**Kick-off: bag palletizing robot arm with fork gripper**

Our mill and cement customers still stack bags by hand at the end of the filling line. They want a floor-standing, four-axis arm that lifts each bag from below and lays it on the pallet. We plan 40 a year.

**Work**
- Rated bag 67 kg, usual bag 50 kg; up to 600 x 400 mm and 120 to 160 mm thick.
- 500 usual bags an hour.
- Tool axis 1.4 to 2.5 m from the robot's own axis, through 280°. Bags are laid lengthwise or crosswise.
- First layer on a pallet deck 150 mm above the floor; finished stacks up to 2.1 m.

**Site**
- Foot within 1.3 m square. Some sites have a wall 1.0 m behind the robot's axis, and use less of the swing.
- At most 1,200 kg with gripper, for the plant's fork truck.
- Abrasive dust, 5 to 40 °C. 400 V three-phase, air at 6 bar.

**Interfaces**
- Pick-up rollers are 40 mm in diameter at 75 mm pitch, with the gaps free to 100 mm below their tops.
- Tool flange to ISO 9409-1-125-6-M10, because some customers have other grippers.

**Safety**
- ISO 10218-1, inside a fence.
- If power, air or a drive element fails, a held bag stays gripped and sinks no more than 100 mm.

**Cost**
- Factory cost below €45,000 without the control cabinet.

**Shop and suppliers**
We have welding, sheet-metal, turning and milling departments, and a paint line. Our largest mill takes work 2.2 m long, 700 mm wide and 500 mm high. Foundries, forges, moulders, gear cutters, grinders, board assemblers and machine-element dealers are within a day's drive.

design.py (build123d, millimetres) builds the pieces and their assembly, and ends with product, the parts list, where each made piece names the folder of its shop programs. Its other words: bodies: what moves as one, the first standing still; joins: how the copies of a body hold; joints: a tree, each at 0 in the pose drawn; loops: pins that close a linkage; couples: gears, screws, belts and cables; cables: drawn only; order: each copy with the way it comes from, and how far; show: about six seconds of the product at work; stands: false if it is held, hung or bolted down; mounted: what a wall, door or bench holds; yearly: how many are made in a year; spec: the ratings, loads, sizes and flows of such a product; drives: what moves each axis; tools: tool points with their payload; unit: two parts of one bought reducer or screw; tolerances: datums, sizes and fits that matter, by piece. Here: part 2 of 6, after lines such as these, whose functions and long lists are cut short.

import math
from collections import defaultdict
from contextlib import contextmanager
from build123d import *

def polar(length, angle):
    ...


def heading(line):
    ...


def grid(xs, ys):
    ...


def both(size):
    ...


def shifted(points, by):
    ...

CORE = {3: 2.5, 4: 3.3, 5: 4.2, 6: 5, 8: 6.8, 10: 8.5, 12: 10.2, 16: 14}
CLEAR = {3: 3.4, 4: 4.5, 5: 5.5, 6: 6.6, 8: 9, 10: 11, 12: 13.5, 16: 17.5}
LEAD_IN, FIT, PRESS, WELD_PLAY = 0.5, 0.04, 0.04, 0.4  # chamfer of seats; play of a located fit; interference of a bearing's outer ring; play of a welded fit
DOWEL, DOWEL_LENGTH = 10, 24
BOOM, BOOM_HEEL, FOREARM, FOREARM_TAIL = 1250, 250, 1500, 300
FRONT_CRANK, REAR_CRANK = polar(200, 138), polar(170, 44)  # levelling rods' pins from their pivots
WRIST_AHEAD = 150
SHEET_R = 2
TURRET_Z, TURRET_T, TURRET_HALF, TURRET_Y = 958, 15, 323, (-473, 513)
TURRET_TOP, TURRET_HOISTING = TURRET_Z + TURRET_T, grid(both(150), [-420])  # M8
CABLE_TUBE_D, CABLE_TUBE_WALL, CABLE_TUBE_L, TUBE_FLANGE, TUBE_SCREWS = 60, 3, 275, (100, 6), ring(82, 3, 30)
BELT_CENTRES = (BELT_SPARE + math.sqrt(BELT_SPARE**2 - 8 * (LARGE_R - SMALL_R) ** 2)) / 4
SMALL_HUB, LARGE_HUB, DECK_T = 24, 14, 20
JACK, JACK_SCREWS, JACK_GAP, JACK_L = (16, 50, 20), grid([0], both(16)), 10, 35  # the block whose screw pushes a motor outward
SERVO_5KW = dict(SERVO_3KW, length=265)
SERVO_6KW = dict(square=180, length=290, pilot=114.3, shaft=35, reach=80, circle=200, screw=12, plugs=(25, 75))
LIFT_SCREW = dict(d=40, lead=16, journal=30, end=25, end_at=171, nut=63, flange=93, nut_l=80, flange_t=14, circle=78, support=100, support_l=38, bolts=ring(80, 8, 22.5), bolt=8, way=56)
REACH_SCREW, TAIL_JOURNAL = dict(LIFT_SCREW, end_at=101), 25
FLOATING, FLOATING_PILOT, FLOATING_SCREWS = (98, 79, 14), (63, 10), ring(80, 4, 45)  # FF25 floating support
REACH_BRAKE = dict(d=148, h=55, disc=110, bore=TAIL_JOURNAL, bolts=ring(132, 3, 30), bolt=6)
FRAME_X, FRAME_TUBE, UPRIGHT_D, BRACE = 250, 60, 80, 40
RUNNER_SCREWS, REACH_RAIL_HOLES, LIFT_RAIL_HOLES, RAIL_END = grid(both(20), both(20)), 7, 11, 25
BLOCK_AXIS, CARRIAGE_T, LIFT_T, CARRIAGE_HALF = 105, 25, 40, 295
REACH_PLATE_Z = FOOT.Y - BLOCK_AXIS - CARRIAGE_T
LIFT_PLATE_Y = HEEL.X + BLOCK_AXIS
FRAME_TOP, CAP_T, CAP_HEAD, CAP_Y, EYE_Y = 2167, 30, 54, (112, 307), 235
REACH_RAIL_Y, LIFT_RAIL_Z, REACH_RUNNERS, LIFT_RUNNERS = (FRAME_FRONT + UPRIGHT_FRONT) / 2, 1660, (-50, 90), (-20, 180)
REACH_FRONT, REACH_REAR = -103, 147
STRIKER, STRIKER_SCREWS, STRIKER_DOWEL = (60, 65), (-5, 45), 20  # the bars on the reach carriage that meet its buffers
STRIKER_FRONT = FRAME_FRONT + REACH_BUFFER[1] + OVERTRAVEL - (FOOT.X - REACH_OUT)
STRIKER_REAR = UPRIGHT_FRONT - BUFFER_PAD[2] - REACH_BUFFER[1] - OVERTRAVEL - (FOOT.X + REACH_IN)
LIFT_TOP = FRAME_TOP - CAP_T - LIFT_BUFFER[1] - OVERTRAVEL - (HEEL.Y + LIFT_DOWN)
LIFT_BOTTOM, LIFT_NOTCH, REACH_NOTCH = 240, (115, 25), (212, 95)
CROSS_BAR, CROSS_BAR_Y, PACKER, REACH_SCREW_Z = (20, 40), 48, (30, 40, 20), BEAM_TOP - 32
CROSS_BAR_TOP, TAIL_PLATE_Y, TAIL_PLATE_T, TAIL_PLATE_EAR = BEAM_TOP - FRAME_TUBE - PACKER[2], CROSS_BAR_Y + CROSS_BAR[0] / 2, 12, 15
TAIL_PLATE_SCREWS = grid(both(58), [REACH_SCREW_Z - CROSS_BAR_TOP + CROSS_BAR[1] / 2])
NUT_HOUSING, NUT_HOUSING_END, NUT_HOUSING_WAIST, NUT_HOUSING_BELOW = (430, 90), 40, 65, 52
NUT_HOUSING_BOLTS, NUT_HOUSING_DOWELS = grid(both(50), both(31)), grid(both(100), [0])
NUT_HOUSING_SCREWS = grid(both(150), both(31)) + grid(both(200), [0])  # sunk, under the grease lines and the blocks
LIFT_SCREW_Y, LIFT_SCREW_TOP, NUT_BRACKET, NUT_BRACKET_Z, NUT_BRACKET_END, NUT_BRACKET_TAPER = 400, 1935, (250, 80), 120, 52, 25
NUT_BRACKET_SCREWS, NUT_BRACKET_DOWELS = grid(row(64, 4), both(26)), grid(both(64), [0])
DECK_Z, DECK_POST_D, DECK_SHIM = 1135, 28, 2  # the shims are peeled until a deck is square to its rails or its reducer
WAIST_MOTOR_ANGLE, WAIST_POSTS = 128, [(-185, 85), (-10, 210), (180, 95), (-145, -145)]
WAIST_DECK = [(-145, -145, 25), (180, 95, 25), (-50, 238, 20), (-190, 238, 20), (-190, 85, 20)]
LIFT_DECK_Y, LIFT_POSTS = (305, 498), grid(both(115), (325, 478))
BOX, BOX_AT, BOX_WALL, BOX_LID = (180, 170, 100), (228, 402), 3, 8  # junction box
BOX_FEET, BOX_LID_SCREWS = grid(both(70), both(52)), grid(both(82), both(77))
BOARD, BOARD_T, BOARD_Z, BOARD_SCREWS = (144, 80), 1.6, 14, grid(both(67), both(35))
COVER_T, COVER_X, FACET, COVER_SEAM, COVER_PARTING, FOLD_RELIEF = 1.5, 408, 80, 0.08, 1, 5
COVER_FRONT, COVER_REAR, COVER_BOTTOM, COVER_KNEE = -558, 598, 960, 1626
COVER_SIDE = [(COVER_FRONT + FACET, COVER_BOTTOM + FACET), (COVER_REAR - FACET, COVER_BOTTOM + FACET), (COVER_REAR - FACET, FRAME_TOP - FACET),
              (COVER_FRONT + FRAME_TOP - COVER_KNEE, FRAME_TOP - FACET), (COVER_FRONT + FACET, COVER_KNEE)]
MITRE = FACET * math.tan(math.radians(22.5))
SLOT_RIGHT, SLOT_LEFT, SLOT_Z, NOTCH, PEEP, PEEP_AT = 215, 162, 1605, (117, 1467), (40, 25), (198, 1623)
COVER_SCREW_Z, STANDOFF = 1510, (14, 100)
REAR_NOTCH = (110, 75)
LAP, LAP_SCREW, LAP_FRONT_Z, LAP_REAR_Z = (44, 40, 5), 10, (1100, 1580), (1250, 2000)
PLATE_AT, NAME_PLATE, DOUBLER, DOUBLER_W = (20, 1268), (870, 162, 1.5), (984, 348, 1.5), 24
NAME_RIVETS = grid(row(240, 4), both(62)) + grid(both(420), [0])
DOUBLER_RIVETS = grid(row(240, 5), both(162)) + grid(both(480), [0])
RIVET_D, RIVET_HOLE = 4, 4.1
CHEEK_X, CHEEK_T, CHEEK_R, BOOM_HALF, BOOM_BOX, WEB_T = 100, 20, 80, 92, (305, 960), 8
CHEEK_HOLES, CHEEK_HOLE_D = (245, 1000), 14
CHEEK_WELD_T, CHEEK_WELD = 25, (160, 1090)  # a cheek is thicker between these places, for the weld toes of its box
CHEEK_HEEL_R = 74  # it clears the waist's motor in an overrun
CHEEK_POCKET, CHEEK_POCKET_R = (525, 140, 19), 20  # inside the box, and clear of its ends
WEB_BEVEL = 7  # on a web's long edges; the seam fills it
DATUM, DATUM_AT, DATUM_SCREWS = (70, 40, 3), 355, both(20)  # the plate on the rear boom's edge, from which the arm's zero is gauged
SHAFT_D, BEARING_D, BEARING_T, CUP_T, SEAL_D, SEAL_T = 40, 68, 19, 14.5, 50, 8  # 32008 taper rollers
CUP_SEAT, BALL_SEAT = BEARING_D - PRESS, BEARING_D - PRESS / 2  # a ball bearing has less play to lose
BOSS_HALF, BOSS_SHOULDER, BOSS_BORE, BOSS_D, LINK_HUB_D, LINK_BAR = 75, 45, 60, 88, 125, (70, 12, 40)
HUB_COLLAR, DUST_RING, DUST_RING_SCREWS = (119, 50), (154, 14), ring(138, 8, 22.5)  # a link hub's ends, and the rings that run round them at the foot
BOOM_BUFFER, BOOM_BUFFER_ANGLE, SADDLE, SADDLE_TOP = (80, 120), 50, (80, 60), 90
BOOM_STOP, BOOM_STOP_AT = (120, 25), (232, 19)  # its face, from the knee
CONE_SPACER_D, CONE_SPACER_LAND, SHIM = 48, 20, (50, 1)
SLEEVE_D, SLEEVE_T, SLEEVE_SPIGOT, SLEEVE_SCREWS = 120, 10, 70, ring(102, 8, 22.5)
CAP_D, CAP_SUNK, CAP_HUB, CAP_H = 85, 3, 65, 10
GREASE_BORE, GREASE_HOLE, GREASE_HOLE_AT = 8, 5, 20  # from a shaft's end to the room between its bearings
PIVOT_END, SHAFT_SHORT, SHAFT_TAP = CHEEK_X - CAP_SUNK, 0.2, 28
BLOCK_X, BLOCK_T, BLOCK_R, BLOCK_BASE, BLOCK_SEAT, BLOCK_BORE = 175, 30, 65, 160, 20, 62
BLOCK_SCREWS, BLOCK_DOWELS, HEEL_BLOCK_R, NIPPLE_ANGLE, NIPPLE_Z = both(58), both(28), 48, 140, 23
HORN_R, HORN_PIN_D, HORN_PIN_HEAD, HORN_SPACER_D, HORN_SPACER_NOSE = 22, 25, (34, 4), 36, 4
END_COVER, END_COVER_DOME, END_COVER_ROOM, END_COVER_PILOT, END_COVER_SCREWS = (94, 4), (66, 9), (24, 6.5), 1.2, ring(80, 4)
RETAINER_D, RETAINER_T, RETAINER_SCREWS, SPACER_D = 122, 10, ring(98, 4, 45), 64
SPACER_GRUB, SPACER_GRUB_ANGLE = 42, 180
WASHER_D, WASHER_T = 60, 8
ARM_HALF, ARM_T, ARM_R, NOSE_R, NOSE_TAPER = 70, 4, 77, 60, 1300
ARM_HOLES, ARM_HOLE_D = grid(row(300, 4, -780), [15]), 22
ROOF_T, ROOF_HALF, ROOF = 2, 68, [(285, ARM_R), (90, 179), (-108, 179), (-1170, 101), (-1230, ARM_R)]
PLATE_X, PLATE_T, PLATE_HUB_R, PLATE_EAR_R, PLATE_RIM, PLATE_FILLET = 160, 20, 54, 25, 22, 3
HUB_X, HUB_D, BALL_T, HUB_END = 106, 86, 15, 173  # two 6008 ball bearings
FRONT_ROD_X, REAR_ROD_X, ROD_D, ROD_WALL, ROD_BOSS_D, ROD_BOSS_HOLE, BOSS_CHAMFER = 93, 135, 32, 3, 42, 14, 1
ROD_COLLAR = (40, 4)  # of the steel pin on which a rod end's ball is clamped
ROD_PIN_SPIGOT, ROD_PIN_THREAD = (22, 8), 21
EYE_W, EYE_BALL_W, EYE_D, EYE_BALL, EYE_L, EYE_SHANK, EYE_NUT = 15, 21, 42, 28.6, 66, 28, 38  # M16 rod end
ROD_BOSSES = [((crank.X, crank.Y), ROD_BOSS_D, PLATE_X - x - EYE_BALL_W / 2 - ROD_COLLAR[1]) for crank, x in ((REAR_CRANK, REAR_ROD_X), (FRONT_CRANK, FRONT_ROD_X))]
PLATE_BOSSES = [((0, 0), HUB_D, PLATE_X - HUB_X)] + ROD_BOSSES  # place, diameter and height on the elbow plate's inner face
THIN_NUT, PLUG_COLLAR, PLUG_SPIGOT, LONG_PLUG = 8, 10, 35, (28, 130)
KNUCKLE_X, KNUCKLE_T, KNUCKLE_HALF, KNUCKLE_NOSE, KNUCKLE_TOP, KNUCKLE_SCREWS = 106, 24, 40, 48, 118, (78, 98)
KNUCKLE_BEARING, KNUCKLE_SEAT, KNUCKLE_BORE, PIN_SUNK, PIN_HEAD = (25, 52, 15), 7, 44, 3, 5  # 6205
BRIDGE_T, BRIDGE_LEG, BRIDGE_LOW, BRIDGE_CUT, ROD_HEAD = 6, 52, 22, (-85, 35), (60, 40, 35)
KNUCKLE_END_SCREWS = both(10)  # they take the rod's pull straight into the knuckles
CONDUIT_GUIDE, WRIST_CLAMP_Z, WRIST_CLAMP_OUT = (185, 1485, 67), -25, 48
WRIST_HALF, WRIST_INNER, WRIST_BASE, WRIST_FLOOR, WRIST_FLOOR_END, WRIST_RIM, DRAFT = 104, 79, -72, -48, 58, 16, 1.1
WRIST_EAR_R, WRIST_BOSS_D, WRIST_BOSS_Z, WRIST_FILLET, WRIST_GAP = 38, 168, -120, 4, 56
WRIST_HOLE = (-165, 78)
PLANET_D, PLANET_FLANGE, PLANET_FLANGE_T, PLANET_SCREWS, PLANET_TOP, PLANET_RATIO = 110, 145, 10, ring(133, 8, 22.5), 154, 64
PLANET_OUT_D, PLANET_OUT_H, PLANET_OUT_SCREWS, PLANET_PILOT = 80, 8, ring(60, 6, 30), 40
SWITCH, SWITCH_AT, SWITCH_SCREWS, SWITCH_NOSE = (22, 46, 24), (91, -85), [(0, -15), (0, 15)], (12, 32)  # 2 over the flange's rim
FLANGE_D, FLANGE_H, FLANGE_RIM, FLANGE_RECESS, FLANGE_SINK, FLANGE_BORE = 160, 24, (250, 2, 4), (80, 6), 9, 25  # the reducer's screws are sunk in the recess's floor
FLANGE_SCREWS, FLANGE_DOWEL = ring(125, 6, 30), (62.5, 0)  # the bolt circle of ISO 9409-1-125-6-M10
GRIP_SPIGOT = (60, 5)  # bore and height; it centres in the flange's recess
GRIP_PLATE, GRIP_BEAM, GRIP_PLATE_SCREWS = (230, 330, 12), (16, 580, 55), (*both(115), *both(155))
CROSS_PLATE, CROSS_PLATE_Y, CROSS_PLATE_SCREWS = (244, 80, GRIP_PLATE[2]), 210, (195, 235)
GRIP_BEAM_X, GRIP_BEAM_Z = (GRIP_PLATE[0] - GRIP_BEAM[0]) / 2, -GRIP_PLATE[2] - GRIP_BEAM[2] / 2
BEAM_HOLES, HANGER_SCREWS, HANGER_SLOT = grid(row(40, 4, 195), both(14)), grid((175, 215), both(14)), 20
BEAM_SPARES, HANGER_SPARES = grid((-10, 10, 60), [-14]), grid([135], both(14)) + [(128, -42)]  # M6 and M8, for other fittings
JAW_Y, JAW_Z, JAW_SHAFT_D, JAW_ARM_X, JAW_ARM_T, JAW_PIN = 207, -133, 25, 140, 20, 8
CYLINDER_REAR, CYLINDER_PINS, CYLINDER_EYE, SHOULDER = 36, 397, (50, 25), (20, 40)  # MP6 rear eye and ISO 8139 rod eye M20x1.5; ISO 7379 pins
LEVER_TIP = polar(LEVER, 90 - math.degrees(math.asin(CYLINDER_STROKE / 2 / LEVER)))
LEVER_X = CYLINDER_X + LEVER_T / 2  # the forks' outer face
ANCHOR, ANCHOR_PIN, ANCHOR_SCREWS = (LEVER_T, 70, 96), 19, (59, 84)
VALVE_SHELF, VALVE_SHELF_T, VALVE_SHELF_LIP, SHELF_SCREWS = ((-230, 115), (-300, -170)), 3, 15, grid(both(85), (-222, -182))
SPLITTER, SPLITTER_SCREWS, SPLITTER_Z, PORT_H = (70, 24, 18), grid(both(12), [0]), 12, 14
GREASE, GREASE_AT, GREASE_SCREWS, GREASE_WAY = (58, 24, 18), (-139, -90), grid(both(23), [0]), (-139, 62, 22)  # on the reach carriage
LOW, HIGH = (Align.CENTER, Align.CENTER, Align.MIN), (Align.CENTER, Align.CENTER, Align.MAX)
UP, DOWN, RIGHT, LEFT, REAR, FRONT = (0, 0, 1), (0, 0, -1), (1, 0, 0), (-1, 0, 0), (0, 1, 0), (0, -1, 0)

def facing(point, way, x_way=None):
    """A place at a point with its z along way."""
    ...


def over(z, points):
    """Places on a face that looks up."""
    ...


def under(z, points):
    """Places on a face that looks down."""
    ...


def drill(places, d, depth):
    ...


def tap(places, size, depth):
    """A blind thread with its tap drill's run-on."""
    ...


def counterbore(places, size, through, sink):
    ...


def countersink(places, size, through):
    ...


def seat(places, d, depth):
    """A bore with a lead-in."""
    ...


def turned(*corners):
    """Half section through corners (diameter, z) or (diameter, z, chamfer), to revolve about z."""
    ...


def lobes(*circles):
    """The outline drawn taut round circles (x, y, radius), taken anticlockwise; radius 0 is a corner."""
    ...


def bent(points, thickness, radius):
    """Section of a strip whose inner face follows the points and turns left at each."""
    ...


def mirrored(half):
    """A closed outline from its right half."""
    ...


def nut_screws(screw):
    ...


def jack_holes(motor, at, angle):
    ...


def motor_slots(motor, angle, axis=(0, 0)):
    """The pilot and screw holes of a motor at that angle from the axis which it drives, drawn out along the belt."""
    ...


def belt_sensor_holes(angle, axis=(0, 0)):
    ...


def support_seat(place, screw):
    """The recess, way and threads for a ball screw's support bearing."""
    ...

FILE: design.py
def make_tail_plate():
    """Carries the reach screw's floating support and its brake; y points down. It floats in its wide holes until the nut, run to this end, has lined it up."""
    with BuildPart() as plate:
        extrude(lobes((0, 0, REACH_BRAKE["d"] / 2), *[(x, y, TAIL_PLATE_EAR) for x, y in TAIL_PLATE_SCREWS[::-1]]), TAIL_PLATE_T)
        seat(under(0, [(0, 0)]), FLOATING_PILOT[0], TAIL_PLATE_T)
        drill(under(0, FLOATING_SCREWS + REACH_BRAKE["bolts"]), 6, TAIL_PLATE_T)
        drill(under(0, TAIL_PLATE_SCREWS), CLEAR[12], TAIL_PLATE_T)
    return plate.part


def make_jack_block():
    with BuildPart() as block:
        Box(*JACK, align=LOW)
        drill(over(JACK[2], JACK_SCREWS), CLEAR[6], JACK[2])
        drill([facing((JACK[0] / 2, 0, JACK[2] / 2), RIGHT)], 8, JACK[0])
    return block.part


def make_packer():
    with BuildPart() as block:
        Box(*PACKER, align=LOW)
    return block.part


def make_deck_post():
    with BuildPart() as post:
        Cylinder(DECK_POST_D / 2, DECK_Z - DECK_T - DECK_SHIM - TURRET_TOP, align=HIGH)
        tap(over(0, [(0, 0)]), 10, 24)
    return post.part


def make_waist_deck():
    with BuildPart() as deck:
        extrude(lobes(*WAIST_DECK), -DECK_T)
        extrude(motor_slots(SERVO_5KW, WAIST_MOTOR_ANGLE), -DECK_T, mode=Mode.SUBTRACT)
        seat(over(0, [(0, 0)]), CABLE_TUBE_D + 0.5, DECK_T)
        drill(over(0, WAIST_POSTS), CLEAR[10], DECK_T)
        drill(over(0, TUBE_SCREWS + jack_holes(SERVO_5KW, polar(BELT_CENTRES, WAIST_MOTOR_ANGLE), 90)), 6, DECK_T)
        drill(over(0, belt_sensor_holes(WAIST_MOTOR_ANGLE)), 5, DECK_T)
    return deck.part


def make_lift_deck():
    axis = (0, LIFT_SCREW_Y)
    with BuildPart() as deck:
        with BuildSketch():
            with Locations((0, sum(LIFT_DECK_Y) / 2)):
                RectangleRounded(2 * TURRET_HALF + 10, LIFT_DECK_Y[1] - LIFT_DECK_Y[0], 10)
        extrude(amount=-DECK_T)
        extrude(motor_slots(SERVO_6KW, 180, axis), -DECK_T, mode=Mode.SUBTRACT)
        support_seat(Pos(*axis), LIFT_SCREW)
        drill(over(0, jack_holes(SERVO_6KW, (-BELT_CENTRES, LIFT_SCREW_Y), 180)), 6, DECK_T)
        drill(over(0, LIFT_POSTS), CLEAR[10], DECK_T)
        drill(over(0, shifted(BOX_FEET, BOX_AT) + belt_sensor_holes(180, axis)), 5, DECK_T)
        tap([facing((x, LIFT_DECK_Y[1], -DECK_T / 2), REAR) for x in both(FRAME_X)], 8, 14)
    return deck.part


def make_cable_tube():
    with BuildPart() as tube:
        with BuildSketch():
            Circle(CABLE_TUBE_D / 2)
            Circle(CABLE_TUBE_D / 2 - CABLE_TUBE_WALL, mode=Mode.SUBTRACT)
        extrude(amount=-CABLE_TUBE_L)
    return tube.part


def make_tube_flange():
    with BuildPart() as flange:
        Cylinder(TUBE_FLANGE[0] / 2, TUBE_FLANGE[1], align=LOW)
        drill(over(TUBE_FLANGE[1], [(0, 0)]), CABLE_TUBE_D + WELD_PLAY, TUBE_FLANGE[1])
        drill(over(TUBE_FLANGE[1], TUBE_SCREWS), CLEAR[6], TUBE_FLANGE[1])
    return flange.part


def runner_screws(runners):
    return [p for at in grid(both(FRAME_X), runners) for p in shifted(RUNNER_SCREWS, at)]


def block_holes(along):
    return grid(both(BLOCK_X + BLOCK_T / 2), along)


def make_reach_carriage():
    with BuildPart() as plate:
        with BuildSketch() as outline:
            Polygon(*mirrored([(CARRIAGE_HALF, REACH_FRONT), (CARRIAGE_HALF, REACH_REAR), (REACH_NOTCH[0], REACH_REAR), REACH_NOTCH]), align=None)
            fillet(outline.vertices(), 12)
        extrude(amount=CARRIAGE_T)
        counterbore(over(CARRIAGE_T, runner_screws(REACH_RUNNERS)), 8, CARRIAGE_T, 9)
        counterbore(over(CARRIAGE_T, NUT_HOUSING_SCREWS), 12, CARRIAGE_T, 13)
        drill(over(CARRIAGE_T, block_holes(BLOCK_SCREWS) + NUT_HOUSING_BOLTS), CLEAR[12], CARRIAGE_T)
        drill(over(CARRIAGE_T, block_holes(BLOCK_DOWELS) + grid(both(FRAME_X), [STRIKER_DOWEL]) + NUT_HOUSING_DOWELS), DOWEL, CARRIAGE_T)
        drill(over(CARRIAGE_T, grid(both(FRAME_X), STRIKER_SCREWS)), 12, CARRIAGE_T)
        tap(over(CARRIAGE_T, shifted(GREASE_SCREWS, GREASE_AT)), 5, 14)
        drill(over(CARRIAGE_T, [GREASE_WAY[:2]]), GREASE_WAY[2], CARRIAGE_T)
    return plate.part


def make_striker():
    with BuildPart() as bar:
        with Locations((0, STRIKER_FRONT)):
            Box(STRIKER[0], STRIKER_REAR - STRIKER_FRONT, STRIKER[1], align=(Align.CENTER, Align.MIN, Align.MIN))
        drill(under(0, grid([0], STRIKER_SCREWS)), CLEAR[12], STRIKER[1])
        drill(under(0, [(0, STRIKER_DOWEL)]), DOWEL, 16)
    return bar.part


def make_lift_carriage():
    """y points down. The nut's bracket lies between the runners and reaches out toward the heel blocks, as a rib that keeps the nut square under load."""
    nut = (0, NUT_BRACKET_Z)
    with BuildPart() as plate:
        with BuildSketch() as outline:
            Polygon(*mirrored([LIFT_NOTCH, (LIFT_NOTCH[0], -LIFT_TOP), (CARRIAGE_HALF, -LIFT_TOP), (CARRIAGE_HALF, LIFT_BOTTOM)]), align=None)
            fillet(outline.vertices(), 12)
        extrude(amount=LIFT_T)
        counterbore(over(LIFT_T, runner_screws(LIFT_RUNNERS)), 8, LIFT_T, 9)
        counterbore(over(LIFT_T, block_holes(BLOCK_SCREWS)) + under(0, shifted(NUT_BRACKET_SCREWS, nut)), 12, LIFT_T, 13)
        drill(over(LIFT_T, block_holes(BLOCK_DOWELS) + shifted(NUT_BRACKET_DOWELS, nut)), DOWEL, LIFT_T)
    return plate.part


def make_reach_nut_housing():
    """It reaches under both of the foot's bearing blocks, as a torsion beam that keeps the nut square under load."""
    top, (width, length) = REACH_PLATE_Z - REACH_SCREW_Z, NUT_HOUSING
    with BuildPart() as housing:
        with BuildSketch() as outline:
            Polygon(*mirrored([(NUT_HOUSING_BELOW - 10, -NUT_HOUSING_BELOW), (NUT_HOUSING_WAIST, 0), (width / 2, top - NUT_HOUSING_END), (width / 2, top)]), align=None)
            fillet(outline.vertices().filter_by(lambda v: v.Y < top - 1), 15)
        extrude(amount=-length)
        seat(over(0, [(0, 0)]), REACH_SCREW["nut"], length)
        tap(over(0, nut_screws(REACH_SCREW)), 8, 18)
        tap([facing((x, top, y - length / 2), REAR) for x, y in NUT_HOUSING_BOLTS + NUT_HOUSING_SCREWS], 12, 26)
        drill([facing((x, top, y - length / 2), REAR) for x, y in NUT_HOUSING_DOWELS], DOWEL, 16)
    return housing.part


def make_lift_nut_bracket():
    face = LIFT_PLATE_Y + LIFT_T - LIFT_SCREW_Y
    with BuildPart() as bracket:
        with BuildSketch():
            with Locations((0, face)):
                Trapezoid(NUT_BRACKET[0], NUT_BRACKET_END - face, 90 - NUT_BRACKET_TAPER, align=(Align.CENTER, Align.MIN))
        extrude(amount=-NUT_BRACKET[1])
        seat(over(0, [(0, 0)]), LIFT_SCREW["nut"], NUT_BRACKET[1])
        tap(over(0, nut_screws(LIFT_SCREW)), 8, 18)
        tap([facing((x, face, z - NUT_BRACKET[1] / 2), FRONT) for x, z in NUT_BRACKET_SCREWS], 12, 28)
        drill([facing((x, face, z - NUT_BRACKET[1] / 2), FRONT) for x, z in NUT_BRACKET_DOWELS], DOWEL, 16)
    return bracket.part


def nipple_place(radius):
    return Rot(0, 0, NIPPLE_ANGLE) * facing((radius, 0, NIPPLE_Z), RIGHT)


def bearing_block(radius, inner=0, ears=()):
    """z = inner is the face toward the boom. Grease enters behind the bearing and passes through it to the seal."""
    with BuildPart() as block:
        extrude(Pos(0, 0, inner) * lobes((-BLOCK_BASE / 2, -BLOCK_AXIS, 0), (BLOCK_BASE / 2, -BLOCK_AXIS, 0), *ears, (0, 0, radius)), BLOCK_T - inner)
        seat(under(inner, [(0, 0)]), CUP_SEAT, BLOCK_SEAT - inner)
        drill(under(0, [(0, 0)]), BLOCK_BORE, BLOCK_T)
        tap(over(BLOCK_T, END_COVER_SCREWS), 5, 9)
        tap([facing((x, -BLOCK_AXIS, BLOCK_T / 2), FRONT) for x in BLOCK_SCREWS], 12, 28)
        drill([facing((x, -BLOCK_AXIS, BLOCK_T / 2), FRONT) for x in BLOCK_DOWELS], DOWEL, 16)
        drill([nipple_place(radius)], 6, 8)
        drill([nipple_place(radius)], CORE[6], radius - BLOCK_BORE / 2 + 1)
        if not inner:
            tap(under(0, RETAINER_SCREWS), 6, 14)
        for x, y, _ in ears:
            drill(under(0, [(x, y)]), HORN_PIN_D, BLOCK_T)
    return block.part


def make_shaft_block():
    return bearing_block(BLOCK_R)


def make_heel_block():
    """It holds its own seal, and is slim enough for the horn to pass in an overrun."""
    return bearing_block(HEEL_BLOCK_R, -RETAINER_T)


def make_horn_block():
    return bearing_block(BLOCK_R, ears=[(REAR_CRANK.X, REAR_CRANK.Y, HORN_R)])


def make_bearing_cover():
    """Shuts a block's outer side, on flange sealant."""
    (d, thick), (dome, high), low, pilot = END_COVER, END_COVER_DOME, -END_COVER_PILOT, BLOCK_BORE - 0.2
    with BuildPart() as cover:
        revolve(turned((0, low), (pilot, low, LEAD_IN), (pilot, 0), (d, 0, LEAD_IN), (d, thick, LEAD_IN), (dome, thick), (dome, high, 2), (0, high)), Axis.Z)
        drill(under(low, [(0, 0)]), END_COVER_ROOM[0], END_COVER_ROOM[1] - low)
        drill(over(thick, END_COVER_SCREWS), CLEAR[5], thick)
    return cover.part


def make_seal_retainer():
    with BuildPart() as retainer:
        revolve(turned((CUP_SEAT, 0, LEAD_IN), (RETAINER_D, 0, LEAD_IN), (RETAINER_D, RETAINER_T, 1), (CUP_SEAT, RETAINER_T, LEAD_IN)), Axis.Z)
        drill(over(RETAINER_T, RETAINER_SCREWS), CLEAR[6], RETAINER_T)
    return retainer.part


def make_distribution_board():
    with BuildPart() as board:
        Box(*BOARD, BOARD_T, align=LOW)
        drill(over(BOARD_T, BOARD_SCREWS), 3.2, BOARD_T)
    return board.part


# Covers: x and y of a piece are the robot's y and z


def side_cover():
    """A side with its five facets folded in by 45 degrees; only their corners are welded."""
    setback, slant = SHEET_R * math.tan(math.radians(22.5)), FACET * math.sqrt(2) - COVER_SEAM
    with BuildPart() as cover:
        with BuildSketch():
            Polygon(*COVER_SIDE, align=None)
            offset(amount=-setback, kind=Kind.INTERSECTION)
        extrude(amount=COVER_T)
        for start, end in zip(COVER_SIDE, COVER_SIDE[1:] + COVER_SIDE[:1]):
            run, mitred = Vector(end) - Vector(start), [corner in COVER_SIDE[3:] for corner in (start, end)]
            short = [COVER_T + setback * (MITRE / FACET if mitre else 1) for mitre in mitred]  # reliefs, which the corner welds fill
            edge = Pos(*start) * Rot(0, 0, heading(run))
            with BuildSketch(Plane(edge * facing((short[0], setback, -SHEET_R), RIGHT, REAR))):  # the fold
                Circle(SHEET_R + COVER_T)
                Circle(SHEET_R, mode=Mode.SUBTRACT)
                Polygon((0, 0), polar(FACET, 90), polar(FACET, 135), align=None, mode=Mode.INTERSECT)
            extrude(amount=run.length - sum(short))
            first, last = ([(cut, -setback), *[((3 * COVER_SEAM - MITRE * y / slant) * mitre, -y) for y in (FOLD_RELIEF, slant)]] for cut, mitre in zip(short, mitred))
            with BuildSketch(Plane(edge * Rot(45, 0, 0))):
                Polygon(*first, *[(run.length - x, y) for x, y in last[::-1]], align=None)
            extrude(amount=COVER_T)
        drill(over(COVER_T, shifted(NAME_RIVETS + DOUBLER_RIVETS, PLATE_AT)), RIVET_HOLE, COVER_T)
    return cover.part


def make_right_side_cover():
    return side_cover()


def make_left_side_cover():
    right = side_cover()
    with BuildPart() as cover:
        mirror(right, Plane.XY)
    return cover.part


def front_cover(side):
    """Front, slope and top of one half; z runs from the middle seam."""
    section = [(COVER_REAR - FACET, FRAME_TOP), (COVER_SIDE[3][0] - MITRE, FRAME_TOP), (COVER_FRONT, COVER_KNEE + MITRE), (COVER_FRONT, COVER_BOTTOM + FACET), (COVER_FRONT + FACET, COVER_BOTTOM)]
    face = Plane((COVER_FRONT - COVER_T, 0, 0), x_dir=UP, z_dir=LEFT)
    right, top = side > 0, FRAME_TOP + FACET
    with BuildPart() as cover:
        extrude(Pos(0, 0, side * COVER_PARTING / 2) * bent(section, COVER_T, SHEET_R), COVER_X - FACET - COVER_PARTING / 2, dir=(0, 0, side))
        with BuildSketch(face) as slot:
            if right:
                Polygon((-FACET, SLOT_Z), (NOTCH[0], SLOT_Z), NOTCH, (SLOT_RIGHT, NOTCH[1]), (SLOT_RIGHT, top), (-FACET, top), align=None)
            else:
                Polygon((-SLOT_LEFT, SLOT_Z), (FACET, SLOT_Z), (FACET, top), (-SLOT_LEFT, top), align=None)
            fillet(slot.vertices(), 8)
        extrude(amount=COVER_FRONT - COVER_REAR, mode=Mode.SUBTRACT)
        drill([Location(face) * Pos(side * FRAME_X, COVER_SCREW_Z)], CLEAR[8], COVER_T)
        drill([facing((EYE_Y, FRAME_TOP + COVER_T, side * FRAME_X), REAR)], CLEAR[16], COVER_T)
        if right:
            drill([Location(face) * Pos(LAP_SCREW, z) for z in LAP_FRONT_Z], CLEAR[6], COVER_T)
        else:
            with BuildSketch(face):
                with Locations((-PEEP_AT[0], PEEP_AT[1])):
                    SlotOverall(*PEEP)
            extrude(amount=-COVER_T, mode=Mode.SUBTRACT)
    return cover.part


def make_right_front_cover():
    return front_cover(1)


def make_left_front_cover():
    return front_cover(-1)


def rear_cover(side):
    section = [(COVER_REAR - FACET, COVER_BOTTOM), (COVER_REAR, COVER_BOTTOM + FACET), (COVER_REAR, FRAME_TOP - FACET), (COVER_REAR - FACET, FRAME_TOP)]
    with BuildPart() as cover:
        extrude(Pos(0, 0, side * COVER_PARTING / 2) * bent(section, COVER_T, SHEET_R), COVER_X - FACET - COVER_PARTING / 2, dir=(0, 0, side))
        with BuildSketch(Plane((COVER_REAR - FACET, FRAME_TOP, 0), x_dir=UP, z_dir=(1, 1, 0))):  # the rear boom leans in here in an overrun
            RectangleRounded(*[2 * size for size in REAR_NOTCH], 8)
        extrude(amount=2 * COVER_T, both=True, mode=Mode.SUBTRACT)
        drill([facing((COVER_REAR + COVER_T, DECK_Z - DECK_T / 2, side * FRAME_X), RIGHT)], CLEAR[8], COVER_T)
        if side > 0:
            drill([facing((COVER_REAR + COVER_T, z, LAP_SCREW), RIGHT) for z in LAP_REAR_Z], CLEAR[6], COVER_T)
    return cover.part


def make_right_rear_cover():
    return rear_cover(1)


def make_left_rear_cover():
    return rear_cover(-1)


def make_corner_facet():
    with BuildPart() as facet:
        with BuildSketch():
            RegularPolygon(FACET * math.sqrt(2 / 3) - COVER_SEAM, 3)
        extrude(amount=COVER_T)
    return facet.part


def make_lap_tab():
    with BuildPart() as tab:
        Box(*LAP, align=HIGH)
        drill(over(0, [(LAP_SCREW, 0)]), 5, LAP[2])
    return tab.part


def make_doubler():
    with BuildPart() as frame:
        with BuildSketch():
            RectangleRounded(*DOUBLER[:2], 5)
            RectangleRounded(DOUBLER[0] - 2 * DOUBLER_W, DOUBLER[1] - 2 * DOUBLER_W, 10, mode=Mode.SUBTRACT)
        extrude(amount=DOUBLER[2])
        drill(over(DOUBLER[2], DOUBLER_RIVETS), RIVET_HOLE, DOUBLER[2])
    return frame.part


def make_name_plate():
    with BuildPart() as plate:
        with BuildSketch():
            RectangleRounded(*NAME_PLATE[:2], 8)
        extrude(amount=NAME_PLATE[2])
        drill(over(NAME_PLATE[2], NAME_RIVETS), RIVET_HOLE, NAME_PLATE[2])
    return plate.part


# Booms, link and pivots


def sleeve_seats(places, wall):
    """The seat of a pivot sleeve in a cheek's outer face."""
    drill(places, SLEEVE_D, SLEEVE_T)
    floors = [p * Pos(0, 0, -SLEEVE_T) for p in places]
    seat(floors, SLEEVE_SPIGOT, wall - SLEEVE_T)
    drill([p * s for p in floors for s in over(0, SLEEVE_SCREWS)], 5, wall - SLEEVE_T)

def cheek(pivots, foot_r):
    waist = (min(pivots) + BOOM_BOX[0] - 10, BOOM_BOX[1] + 10)
    with BuildPart() as plate:
        extrude(lobes((min(pivots), 0, foot_r), (waist[0], -BOOM_HALF, 0), (waist[1], -BOOM_HALF, 0), (BOOM, 0, CHEEK_R), (waist[1], BOOM_HALF, 0), (waist[0], BOOM_HALF, 0)), -CHEEK_WELD_T)
        for x, way in zip(CHEEK_WELD, (Align.MAX, Align.MIN)):  # milled thinner round the pivots
            with Locations((x, 0, -CHEEK_WELD_T)):
                Box(BOOM, 4 * CHEEK_R, CHEEK_WELD_T - CHEEK_T, align=(way, Align.CENTER, Align.MIN), mode=Mode.SUBTRACT)
        sleeve_seats(over(0, grid(pivots, [0])), CHEEK_T)
        drill(over(0, grid(CHEEK_HOLES, [0])), CHEEK_HOLE_D, CHEEK_WELD_T)
        with BuildSketch(Plane.XY.offset(-CHEEK_WELD_T)):
            with Locations((sum(BOOM_BOX) / 2, 0)):
                RectangleRounded(*CHEEK_POCKET[:2], CHEEK_POCKET_R)
        extrude(amount=CHEEK_POCKET[2], mode=Mode.SUBTRACT)
    return plate.part


def make_front_cheek():
    plain = cheek((0, BOOM), CHEEK_R)
    with BuildPart() as plate:
        add(plain)
        drill(over(0, DUST_RING_SCREWS), CLEAR[5], CHEEK_T)
    return plate.part


def make_dust_ring():
    """It shields the seal of the link's foot hub."""
    (d, thick), bore = DUST_RING, HUB_COLLAR[0] + 3
    with BuildPart() as shield:
        revolve(turned((bore, -thick, 1), (d, -thick, 1), (d, 0, LEAD_IN), (bore, 0, LEAD_IN)), Axis.Z)
        drill(over(0, DUST_RING_SCREWS), 5, thick)
    return shield.part


def make_rear_cheek():
    plain = cheek((-BOOM_HEEL, 0, BOOM), CHEEK_HEEL_R)
    with BuildPart() as plate:
        add(plain)
        tap([facing((DATUM_AT + x, BOOM_HALF, -CHEEK_T / 2), REAR) for x in DATUM_SCREWS], 6, 15)
    return plate.part


def make_datum_plate():
    with BuildPart() as plate:
        with BuildSketch():
            with Locations((0, (DATUM[1] - CHEEK_T) / 2)):
                RectangleRounded(*DATUM[:2], 2)
        extrude(amount=DATUM[2])
        drill(over(DATUM[2], grid(DATUM_SCREWS, [0])), CLEAR[6], DATUM[2])
    return plate.part


def make_boom_web():
    with BuildPart() as web:
        Box(BOOM_BOX[1] - BOOM_BOX[0], 2 * (CHEEK_X - CHEEK_WELD_T), WEB_T, align=HIGH)
        chamfer(web.edges().filter_by(Axis.X).group_by(Axis.Z)[-1], WEB_BEVEL)
    return web.part


def make_boom_bulkhead():
    with BuildPart() as bulkhead:
        with BuildSketch() as outline:
            Rectangle(2 * (BOOM_HALF - WEB_T - 2), 2 * (CHEEK_X - CHEEK_WELD_T))
            chamfer(outline.vertices(), 6)  # vents, and room for the beads
        extrude(amount=-WEB_T)
    return bulkhead.part


def make_boom_stop():
    with BuildPart() as plate:
        Box(BOOM_STOP[0], 2 * (CHEEK_X - CHEEK_WELD_T), BOOM_STOP[1], align=HIGH)
    return plate.part


def make_pivot_sleeve():
    """Carries the shaft in the cheek; its nose bears on the bearing's cone and runs in the seal."""
    nose, flange, spigot = BOSS_SHOULDER + BEARING_T - CHEEK_X, SLEEVE_D - 0.4, SLEEVE_SPIGOT - FIT
    with BuildPart() as sleeve:
        revolve(turned((SHAFT_D, nose, LEAD_IN), (SEAL_D, nose, 1), (SEAL_D, -CHEEK_T), (spigot, -CHEEK_T, 1), (spigot, -SLEEVE_T), (flange, -SLEEVE_T, LEAD_IN),
                       (flange, 0, LEAD_IN), (CAP_D, 0, LEAD_IN), (CAP_D, -CAP_SUNK), (SHAFT_D, -CAP_SUNK, LEAD_IN)), Axis.Z)
        counterbore(over(0, SLEEVE_SCREWS), 5, SLEEVE_T, 5)
    return sleeve.part


def make_pivot_cap():
    with BuildPart() as cap:
        revolve(turned((CLEAR[12], 0), (CAP_D - 2, 0, LEAD_IN), (CAP_D - 2, CAP_SUNK + 1, LEAD_IN), (CAP_HUB, CAP_SUNK + 1), (CAP_HUB, CAP_H, 2), (CLEAR[12], CAP_H)), Axis.Z)
    return cap.part


def shaft(left, right, greased=True):
    low, high = -left + SHAFT_SHORT, right - SHAFT_SHORT  # short, so that the end screws clamp the cones and their spacers
    with BuildPart() as bar:
        revolve(turned((0, low), (SHAFT_D - FIT, low, 1), (SHAFT_D - FIT, high, 1), (0, high)), Axis.Z)
        tap(over(high, [(0, 0)]) + under(low, [(0, 0)]), 12, SHAFT_TAP)
        if greased:
            drill(under(low, [(0, 0)]), GREASE_BORE, GREASE_HOLE - GREASE_HOLE_AT - low)
            drill([facing((0, SHAFT_D / 2, -GREASE_HOLE_AT), REAR)], GREASE_HOLE, SHAFT_D)
    return bar.part


def make_pivot_shaft():
    return shaft(PIVOT_END, PIVOT_END)


def make_elbow_shaft():
    return shaft(PIVOT_END, HUB_END)


def make_foot_shaft():
    return shaft(BLOCK_X + BLOCK_SEAT, BLOCK_X + BLOCK_SEAT, greased=False)


def spacer(bore, d, length):
    with BuildPart() as tube:
        revolve(turned((bore, 0, LEAD_IN), (d, 0, LEAD_IN), (d, length, LEAD_IN), (bore, length, LEAD_IN)), Axis.Z)
    return tube.part


SPACER_SCREW = facing((SPACER_D / 2, 0, SPACER_GRUB), RIGHT)


def make_foot_spacer():
    length, step = BLOCK_X + BLOCK_SEAT - BEARING_T - SHIM[1] - PIVOT_END, BLOCK_X - RETAINER_T - 8 - PIVOT_END
    with BuildPart() as tube:
        revolve(turned((SHAFT_D + 0.1, 0, LEAD_IN), (SPACER_D, 0, 1), (SPACER_D, step, 1), (SEAL_D, step), (SEAL_D, length, 1), (SHAFT_D + 0.1, length, LEAD_IN)), Axis.Z)
        drill([SPACER_SCREW], 6, SPACER_D / 2)
    return tube.part


def make_heel_tube():
    return spacer(SHAFT_D + 0.5, SEAL_D, 2 * (BOSS_SHOULDER + BEARING_T))


def make_cone_spacer():
    """Faced at assembly to set the taper rollers' preload; its land keeps it in the middle of the boss until the shaft is in."""
    half = [(SHAFT_D + 0.5, BOSS_SHOULDER, LEAD_IN), (CONE_SPACER_D, BOSS_SHOULDER, LEAD_IN), (CONE_SPACER_D, CONE_SPACER_LAND / 2), (BOSS_BORE - 1, CONE_SPACER_LAND / 2, 1)]
    with BuildPart() as tube:
        revolve(turned(*[(c[0], -c[1], *c[2:]) for c in half], *half[::-1]), Axis.Z)
        drill([facing((0, CONE_SPACER_D / 2, z), REAR) for z in both(GREASE_HOLE_AT)], GREASE_HOLE, CONE_SPACER_D)
    return tube.part


def make_end_washer():
    with BuildPart() as washer:
        revolve(turned((CLEAR[12], 0), (SEAL_D - 2, 0, LEAD_IN), (SEAL_D - 2, 2), (WASHER_D, 2, LEAD_IN), (WASHER_D, WASHER_T, 1.5), (CLEAR[12], WASHER_T)), Axis.Z)
    return washer.part


def bearing_boss(*outside):
    half = [(BOSS_BORE, BOSS_SHOULDER), (CUP_SEAT, BOSS_SHOULDER), (CUP_SEAT, BOSS_HALF, 1), *outside]
    with BuildPart() as boss:
        revolve(turned(*[(c[0], -c[1], *c[2:]) for c in half], *half[::-1]), Axis.Z)
    return boss.part


def make_forearm_boss():
    return bearing_boss((BOSS_D, BOSS_HALF, 1))


HUB_NIPPLE = facing((0, LINK_HUB_D / 2, GREASE_HOLE_AT), REAR)


def make_link_hub():
    boss = bearing_boss((HUB_COLLAR[0], BOSS_HALF, 1), HUB_COLLAR, (LINK_HUB_D, HUB_COLLAR[1], 1))
    with BuildPart() as hub:
        add(boss)
        drill([HUB_NIPPLE], 6, 8)  # for a grease nipple
        drill([HUB_NIPPLE], CORE[6], LINK_HUB_D / 2)
    return hub.part


def make_link_bar():
    with BuildPart() as bar:
        with BuildSketch():
            Rectangle(FOREARM_TAIL - LINK_BAR[0], LINK_BAR[0])
            with Locations(*grid(both(FOREARM_TAIL / 2), [0])):
                Circle(LINK_HUB_D / 2 + WELD_PLAY / 2, mode=Mode.SUBTRACT)
        extrude(amount=LINK_BAR[1] / 2, both=True)
    return bar.part


def make_buffer_saddle():
    with BuildPart() as saddle:
        with BuildSketch():
            with Locations((SADDLE_TOP, 0)):
                Rectangle(SADDLE_TOP - LINK_HUB_D / 2 + 10, SADDLE[0], align=(Align.MAX, Align.CENTER))
            Circle(LINK_HUB_D / 2 + WELD_PLAY / 2, mode=Mode.SUBTRACT)
        extrude(amount=SADDLE[1] / 2, both=True)
        drill([facing((SADDLE_TOP, 0, 0), RIGHT)], 12, SADDLE_TOP)
    return saddle.part


# Forearm: a tapered box with a stiffening hat on its back


def forearm_outline(inset=0):
    kink = 2 * ARM_T  # outside radius of the folds
    return lobes((-FOREARM, 0, NOSE_R - inset), (0, kink - ARM_R, kink - inset), (FOREARM_TAIL, 0, ARM_R - inset), (-NOSE_TAPER, ARM_R - kink, kink - inset))


def make_forearm_side():
    with BuildPart() as side:
        extrude(forearm_outline(), ARM_T)
        drill(over(ARM_T, grid((-FOREARM, 0, FOREARM_TAIL), [0])), BOSS_D + WELD_PLAY, ARM_T)
        drill(over(ARM_T, ARM_HOLES), ARM_HOLE_D, ARM_T)
    return side.part


def forearm_strip(side):
    with BuildPart() as strip:
        extrude(forearm_outline(), ARM_HALF - ARM_T, both=True)
        extrude(forearm_outline(ARM_T), ARM_HALF, both=True, mode=Mode.SUBTRACT)
        split(bisect_by=Plane((0, 0, 0), z_dir=(0, side, 0)))
    return strip.part


def make_forearm_back():
    return forearm_strip(1)


def make_forearm_belly():
    return forearm_strip(-1)


def make_forearm_fin():
    with BuildPart() as fin:
        with BuildSketch() as outline:
            Polygon(*ROOF, align=None)
            fillet(outline.vertices().filter_by(lambda v: v.Y > ARM_R + 1), ROOF_T)
        extrude(amount=ROOF_T)
        drill(over(ROOF_T, [(ROOF[1][0], ARM_R + 20)]), 5, ROOF_T)  # vent
    return fin.part


def make_forearm_roof():
    with BuildPart() as roof:
        extrude(bent(ROOF, ROOF_T, ROOF_T), ROOF_HALF, both=True)
    return roof.part


# Levelling linkage


def make_elbow_plate():
    """In one piece with its hub and both rod bosses; z = 0 is its inner face."""
    ears, (spigot, deep) = [ear for ear, _, _ in ROD_BOSSES], ROD_PIN_SPIGOT
    with BuildPart() as plate:
        extrude(lobes((0, 0, PLATE_HUB_R), *[(*ear, PLATE_EAR_R) for ear in ears]), PLATE_T)
        with BuildSketch() as window:
            add(lobes((0, -PLATE_HUB_R, 0), *[(*ear, 0) for ear in ears]))
            offset(amount=-PLATE_RIM, kind=Kind.INTERSECTION)
            Circle(PLATE_HUB_R + 4, mode=Mode.SUBTRACT)
            fillet(window.vertices(), 7)
        extrude(amount=PLATE_T, mode=Mode.SUBTRACT)
        for at, d, high in PLATE_BOSSES:
            with Locations(at):
                Cylinder(d / 2, high, align=HIGH)
            fillet(plate.edges().filter_by(GeomType.CIRCLE).sort_by_distance((*at, 0))[0], PLATE_FILLET)
            chamfer(plate.edges().filter_by(GeomType.CIRCLE).sort_by_distance((*at, -high))[0], BOSS_CHAMFER)
        drill(over(PLATE_T, [(0, 0)]), BOSS_BORE, PLATE_X + PLATE_T - HUB_X)
        seat(over(PLATE_T, [(0, 0)]), BALL_SEAT, PLATE_X + PLATE_T - HUB_END + BALL_T)
        seat(under(HUB_X - PLATE_X, [(0, 0)]), BALL_SEAT, BALL_T)
        for ear, _, high in ROD_BOSSES:
            seat(under(-high, [ear]), spigot, deep + LEAD_IN)
            drill(under(-high, [ear]), 10, high + PLATE_T)
            drill(over(PLATE_T, [ear]), ROD_BOSS_HOLE, high + PLATE_T - deep - ROD_PIN_THREAD)
    return plate.part


def make_elbow_ring():
    return spacer(SHAFT_D + 0.1, SEAL_D - 2, HUB_X - PIVOT_END)


def make_elbow_tube():
    return spacer(SHAFT_D + 0.5, SEAL_D - 2, HUB_END - HUB_X - 2 * BALL_T)


def make_rod_pin():
    """z = 0 is the face for the ball. The spigot takes the rod's pull and the collar its leverage; the journal is short, so that the bolt clamps ball, collar and boss."""
    (collar, thick), (d, deep), end, nose = ROD_COLLAR, ROD_PIN_SPIGOT, EYE_BALL_W - LEAD_IN, EYE_BALL_W + 1
    with BuildPart() as pin:
        revolve(turned((10.5, -thick - deep), (d - FIT, -thick - deep, LEAD_IN), (d - FIT, -thick), (collar, -thick), (collar, -1, LEAD_IN), (nose, -1), (nose, 0), (16 - FIT, 0),
                       (16 - FIT, end, LEAD_IN), (10.5, end)), Axis.Z)
    return pin.part


def make_horn_spacer():
    length, bore = BLOCK_X - REAR_ROD_X - EYE_BALL_W / 2, HORN_PIN_D + 0.1
    with BuildPart() as tube:
        revolve(turned((bore, 0, LEAD_IN), (HORN_SPACER_D, 0, LEAD_IN), (HORN_SPACER_D, length - 1, 2), (EYE_BALL_W + 1, length - 1), (EYE_BALL_W + 1, length), (16.5, length),
                       (16.5, length - HORN_SPACER_NOSE), (bore, length - HORN_SPACER_NOSE)), Axis.Z)
    return tube.part


def make_horn_pin():
    """Fitted in the horn, with z = 0 under its head. It is short, so that its end screw clamps the rod end's ball, the spacer and the horn."""
    ball, (head, high) = REAR_ROD_X + EYE_BALL_W / 2 - BLOCK_X - BLOCK_T, HORN_PIN_HEAD
    end, shoulder = ball - EYE_BALL_W + LEAD_IN, ball + HORN_SPACER_NOSE + LEAD_IN
    with BuildPart() as pin:
        revolve(turned((0, end), (16 - FIT, end, LEAD_IN), (16 - FIT, shoulder), (HORN_PIN_D - FIT, shoulder, 1), (HORN_PIN_D - FIT, 0), (head, 0), (head, high, 1), (0, high)), Axis.Z)
        tap(under(end, [(0, 0)]), 10, 16)
    return pin.part


def rod_tube(length):
    with BuildPart() as tube:
        with BuildSketch():
            Circle(ROD_D / 2)
            Circle(ROD_D / 2 - ROD_WALL, mode=Mode.SUBTRACT)
        extrude(amount=length)
        drill([facing((ROD_D / 2, 0, length - PLUG_SPIGOT - 15), RIGHT)], 5, 2 * ROD_WALL)  # vent
    return tube.part


def make_front_rod_tube():
    return rod_tube(FOREARM - EYE_NUT - 2 * PLUG_COLLAR - KNUCKLE_TOP - BRIDGE_T - ROD_HEAD[2])


def make_rear_rod_tube():
    return rod_tube(BOOM - 2 * (EYE_NUT + LONG_PLUG[1]))


def rod_plug(d, length):
    """Welded into a rod's tube; z = 0 is its tapped end."""
    spigot, end = ROD_D - 2 * ROD_WALL - WELD_PLAY, -length - PLUG_SPIGOT
    with BuildPart() as plug:
        revolve(turned((0, end), (spigot, end, 1), (spigot, -length), (d, -length), (d, 0, 1), (0, 0)), Axis.Z)
        tap(over(0, [(0, 0)]), 16, 32)
    return plug.part


def make_short_rod_plug():
    return rod_plug(ROD_D - 2, PLUG_COLLAR)


def make_long_rod_plug():
    return rod_plug(*LONG_PLUG)


def knuckle(side):
    """x runs up the front rod; z = 0 is the face toward the wrist."""
    nose, half, top = KNUCKLE_NOSE, side * KNUCKLE_HALF, KNUCKLE_TOP
    with BuildPart() as plate:
        with BuildSketch():
            Polygon((-nose, -half / 2), (-nose / 2, -half), (top - 18, -half), (top, -side * BRIDGE_LOW), (top, half * 0.75), (top - 10, half), (-nose / 2, half), (-nose, half / 2), align=None)
        extrude(amount=KNUCKLE_T, dir=UP)
        seat(over(KNUCKLE_T, [(0, 0)]), KNUCKLE_BEARING[1] - PRESS / 2, KNUCKLE_T - KNUCKLE_SEAT)
        drill(over(KNUCKLE_T, [(0, 0)]), KNUCKLE_BORE, KNUCKLE_T)
        tap([facing((x, half, KNUCKLE_T / 2), (0, side, 0)) for x in KNUCKLE_SCREWS], 8, 16)
        tap([facing((top, y, KNUCKLE_T / 2), RIGHT) for y in KNUCKLE_END_SCREWS], 8, 20)
    return plate.part


def make_right_knuckle():
    return knuckle(1)


def make_left_knuckle():
    return knuckle(-1)


def make_knuckle_bridge():
    top, half = KNUCKLE_HALF + BRIDGE_T, KNUCKLE_X + KNUCKLE_T
    with BuildPart() as bridge:
        extrude(bent([(KNUCKLE_TOP, -BRIDGE_LOW), (KNUCKLE_TOP, KNUCKLE_HALF), (KNUCKLE_TOP - BRIDGE_LEG, KNUCKLE_HALF)], BRIDGE_T, 1.5 * BRIDGE_T), half, both=True)
        with BuildSketch(Plane((KNUCKLE_TOP - BRIDGE_LEG, top, sum(BRIDGE_CUT) / 2), x_dir=RIGHT, z_dir=REAR)):  # clears the motor
            RectangleRounded(BRIDGE_LEG, BRIDGE_CUT[1] - BRIDGE_CUT[0], 5)
        extrude(amount=-BRIDGE_T, mode=Mode.SUBTRACT)
        drill([facing((x, top, z), REAR) for x, z in grid(KNUCKLE_SCREWS, both(half - KNUCKLE_T / 2))], CLEAR[8], BRIDGE_T)
        drill([facing((KNUCKLE_TOP + BRIDGE_T, y, z), RIGHT) for y, z in grid(KNUCKLE_END_SCREWS, both(half - KNUCKLE_T / 2))], CLEAR[8], BRIDGE_T)
    return bridge.part


def make_rod_head():
    with BuildPart() as head:
        with Locations((KNUCKLE_X + KNUCKLE_T - FRONT_ROD_X, 0)):
            Box(*ROD_HEAD, align=(Align.MAX, Align.CENTER, Align.MIN))
        counterbore(over(ROD_HEAD[2], grid([KNUCKLE_X + KNUCKLE_T / 2 - FRONT_ROD_X], KNUCKLE_END_SCREWS)), 8, ROD_HEAD[2], 9)
        drill(over(ROD_HEAD[2], [(0, 0)]), 16, ROD_HEAD[2])
    return head.part


def make_knuckle_pin():
    """z = 0 is the underside of its head."""
    d, length = KNUCKLE_BEARING[0] - FIT, KNUCKLE_X + KNUCKLE_SEAT + KNUCKLE_BEARING[2] - CHEEK_X + PIN_SUNK
    with BuildPart() as pin:
        revolve(turned((CLEAR[12], -length), (d, -length, LEAD_IN), (d, 0), (d + 8, 0), (d + 8, PIN_HEAD, 1), (CLEAR[12], PIN_HEAD)), Axis.Z)
    return pin.part


# Wrist


def wrist_casting(square_heel=False):
    """A drafted U-shaped wall on a floor and a boss. The pattern has square heels, which the mill rounds."""
    reach, height = -WRIST_BASE, FRONT_CRANK.Y + WRIST_EAR_R - WRIST_BASE
    axis, pin = (0, -WRIST_AHEAD), (FRONT_CRANK.X, FRONT_CRANK.Y)
    with BuildPart() as casting:
        for half, mode, taper in ((WRIST_HALF, Mode.ADD, DRAFT), (WRIST_INNER, Mode.SUBTRACT, -DRAFT)):
            with BuildSketch(Plane.XY.offset(WRIST_BASE)):
                with Locations(axis):
                    Circle(half)
                    Rectangle(2 * half, WRIST_AHEAD + 2 * reach, align=(Align.CENTER, Align.MIN))
            extrude(amount=height, taper=taper, mode=mode)
        with BuildSketch(Plane.XY.offset(WRIST_BASE)):  # the floor ends short of the forearm's nose
            with Locations(axis):
                Circle(WRIST_INNER + 10)
                Rectangle(2 * (WRIST_INNER + 10), WRIST_AHEAD - WRIST_FLOOR_END, align=(Align.CENTER, Align.MIN))
            with Locations((0, -WRIST_FLOOR_END)):
                Rectangle(2 * WRIST_HALF, WRIST_AHEAD, align=(Align.CENTER, Align.MIN), mode=Mode.SUBTRACT)
        extrude(amount=WRIST_FLOOR - WRIST_BASE, taper=DRAFT)
        with BuildSketch(Plane.YZ):
            Circle(reach)
            toe = -WRIST_AHEAD - WRIST_HALF + 12
            add(lobes((toe, WRIST_RIM, 0), (toe, WRIST_BASE, 0), (-reach, WRIST_BASE, 0), (0, 0, WRIST_EAR_R), (*pin, WRIST_EAR_R)))
            with Locations((0, WRIST_BASE)):
                Rectangle(WRIST_AHEAD + WRIST_HALF + 5, WRIST_RIM - WRIST_BASE, align=(Align.MAX, Align.MIN))
            if square_heel:
                Polygon((0, WRIST_BASE), (reach + 4, WRIST_BASE), (reach + 1, 15), (0, 15), align=None)
        extrude(amount=WRIST_HALF + 5, both=True, mode=Mode.INTERSECT)
        with BuildSketch(Plane.XZ) as gap:  # open in front of the motor
            Polygon(*mirrored([(WRIST_GAP, WRIST_RIM), (WRIST_GAP + 8, height)]), align=None)
            fillet(gap.vertices(), WRIST_FILLET)
        extrude(amount=2 * WRIST_AHEAD, mode=Mode.SUBTRACT)
        with BuildSketch(Plane.XY.offset(WRIST_BASE)):
            with Locations(axis):
                Circle(WRIST_BOSS_D / 2)
        extrude(amount=WRIST_BOSS_Z - WRIST_BASE, taper=DRAFT)
        floor = casting.edges().filter_by(lambda e: abs(e.center().Z - WRIST_FLOOR) < 0.01 and e.center().Y < -WRIST_FLOOR_END - 5)
        fillet(floor + casting.edges().filter_by(lambda e: e.is_closed and abs(e.center().Z - WRIST_BASE) < 0.01), WRIST_FILLET)
    return casting.part


def make_wrist_housing():
    axis, wall = (0, -WRIST_AHEAD), CHEEK_X - WRIST_INNER
    with BuildPart() as housing:
        add(wrist_casting())
        drill(under(WRIST_BOSS_Z, [axis]), PLANET_FLANGE + 1, PLANET_FLANGE_T)
        seat(under(WRIST_BOSS_Z + PLANET_FLANGE_T, [axis]), PLANET_D, WRIST_FLOOR - WRIST_BOSS_Z - PLANET_FLANGE_T)
        tap(under(WRIST_BOSS_Z + PLANET_FLANGE_T, shifted(PLANET_SCREWS, axis)), 5, 12)
        tap(under(WRIST_BASE, shifted(SWITCH_SCREWS, SWITCH_AT)), 4, 9)
        for side in both(1):
            pivot, pin = facing((side * CHEEK_X, 0, 0), (side, 0, 0)), facing((side * CHEEK_X, FRONT_CRANK.X, FRONT_CRANK.Y), (side, 0, 0))
            drill([pivot * Pos(0, 0, 5)], SLEEVE_D, 5)
            sleeve_seats([pivot], wall)
            drill([pin * Pos(0, 0, 5)], KNUCKLE_BEARING[0], PIN_SUNK + 5)
            drill([pin], 12, wall)
            drill([facing((side * WRIST_HALF, *WRIST_HOLE), (side, 0, 0))], CLEAR[6], WRIST_HALF - WRIST_INNER)
        tap([facing((0, -WRIST_AHEAD - WRIST_HALF, WRIST_CLAMP_Z), FRONT)], 8, 14)
    return housing.part


def make_tool_flange():
    """z = 0 is the tool face."""
    rim_top = FLANGE_H - FLANGE_RIM[1]
    with BuildPart() as flange:
        revolve(turned((FLANGE_BORE, FLANGE_RECESS[1]), FLANGE_RECESS, (FLANGE_RECESS[0], 0, LEAD_IN), (FLANGE_D, 0, 1), (FLANGE_D, rim_top - FLANGE_RIM[2]), (FLANGE_RIM[0], rim_top - FLANGE_RIM[2], LEAD_IN),
                       (FLANGE_RIM[0], rim_top, LEAD_IN), (PLANET_OUT_D, rim_top), (PLANET_OUT_D, FLANGE_H), (PLANET_PILOT - FIT, FLANGE_H), (PLANET_PILOT - FIT, FLANGE_H + 4, LEAD_IN), (FLANGE_BORE, FLANGE_H + 4)), Axis.Z)
        counterbore(under(FLANGE_RECESS[1], PLANET_OUT_SCREWS), 8, FLANGE_H, FLANGE_SINK)
        drill(under(0, FLANGE_SCREWS), 10, rim_top)
        drill(under(0, [FLANGE_DOWEL]), DOWEL, 14)
        drill(over(rim_top, shifted([SWITCH_AT], (0, WRIST_AHEAD))), SWITCH_NOSE[0] + 2, FLANGE_RIM[2])  # the switch's mark for the wrist's zero
    return flange.part


# Gripper


def anchor_place(z=0):
    """The fixed pin of the rear jaw's cylinder, on the anchor's face."""
    return Vector(LEVER_X, JAW_Y + LEVER_TIP.X - CYLINDER_PINS, z)


def anchor_screws():
    return [(LEVER_X - ANCHOR[0] / 2, anchor_place().Y + ANCHOR_PIN - y) for y in ANCHOR_SCREWS]


def make_gripper_plate():
    """It stays on the tool flange; the gripper hangs on it by eight screws from above, and comes off whole."""
    with BuildPart() as plate:
        with BuildSketch():
            RectangleRounded(*GRIP_PLATE[:2], 6)
        extrude(amount=-GRIP_PLATE[2])
        Cylinder((FLANGE_RECESS[0] - FIT) / 2, GRIP_SPIGOT[1], align=LOW)
        drill(over(GRIP_SPIGOT[1], [(0, 0)]), GRIP_SPIGOT[0], GRIP_PLATE[2] + GRIP_SPIGOT[1])
        countersink(under(-GRIP_PLATE[2], FLANGE_SCREWS), 10, GRIP_PLATE[2])
        drill(over(0, [FLANGE_DOWEL]), DOWEL, GRIP_PLATE[2])
        drill(over(0, grid(both(GRIP_BEAM_X), GRIP_PLATE_SCREWS)), CLEAR[8], GRIP_PLATE[2])
    return plate.part


def make_cross_plate():
    """Ties the beams, and carries a cylinder's anchor."""
    thick = CROSS_PLATE[2]
    with BuildPart() as plate:
        with BuildSketch():
            with Locations((0, -CROSS_PLATE_Y)):
                RectangleRounded(*CROSS_PLATE[:2], 6)
        extrude(amount=-thick)
        countersink(over(0, grid(both(GRIP_BEAM_X), [-y for y in CROSS_PLATE_SCREWS])), 8, thick)
        countersink(over(0, anchor_screws()), 10, thick)
        drill(over(0, SHELF_SCREWS), 5, thick)
    return plate.part


def make_gripper_beam():
    thick, _, high = GRIP_BEAM
    with BuildPart() as beam:
        Box(*GRIP_BEAM)
        drill([facing((thick / 2, side * y, z), RIGHT) for y, z in BEAM_HOLES for side in both(1)], 8, thick)
        drill([facing((thick / 2, y, z + SPLITTER_Z), RIGHT) for y, z in SPLITTER_SCREWS], 5, thick)
        drill([facing((thick / 2, y, z), RIGHT) for y, z in BEAM_SPARES], 6, thick)
        tap(over(high / 2, grid([0], [*GRIP_PLATE_SCREWS, *[at for y in CROSS_PLATE_SCREWS for at in both(y)]])), 8, 20)
    return beam.part
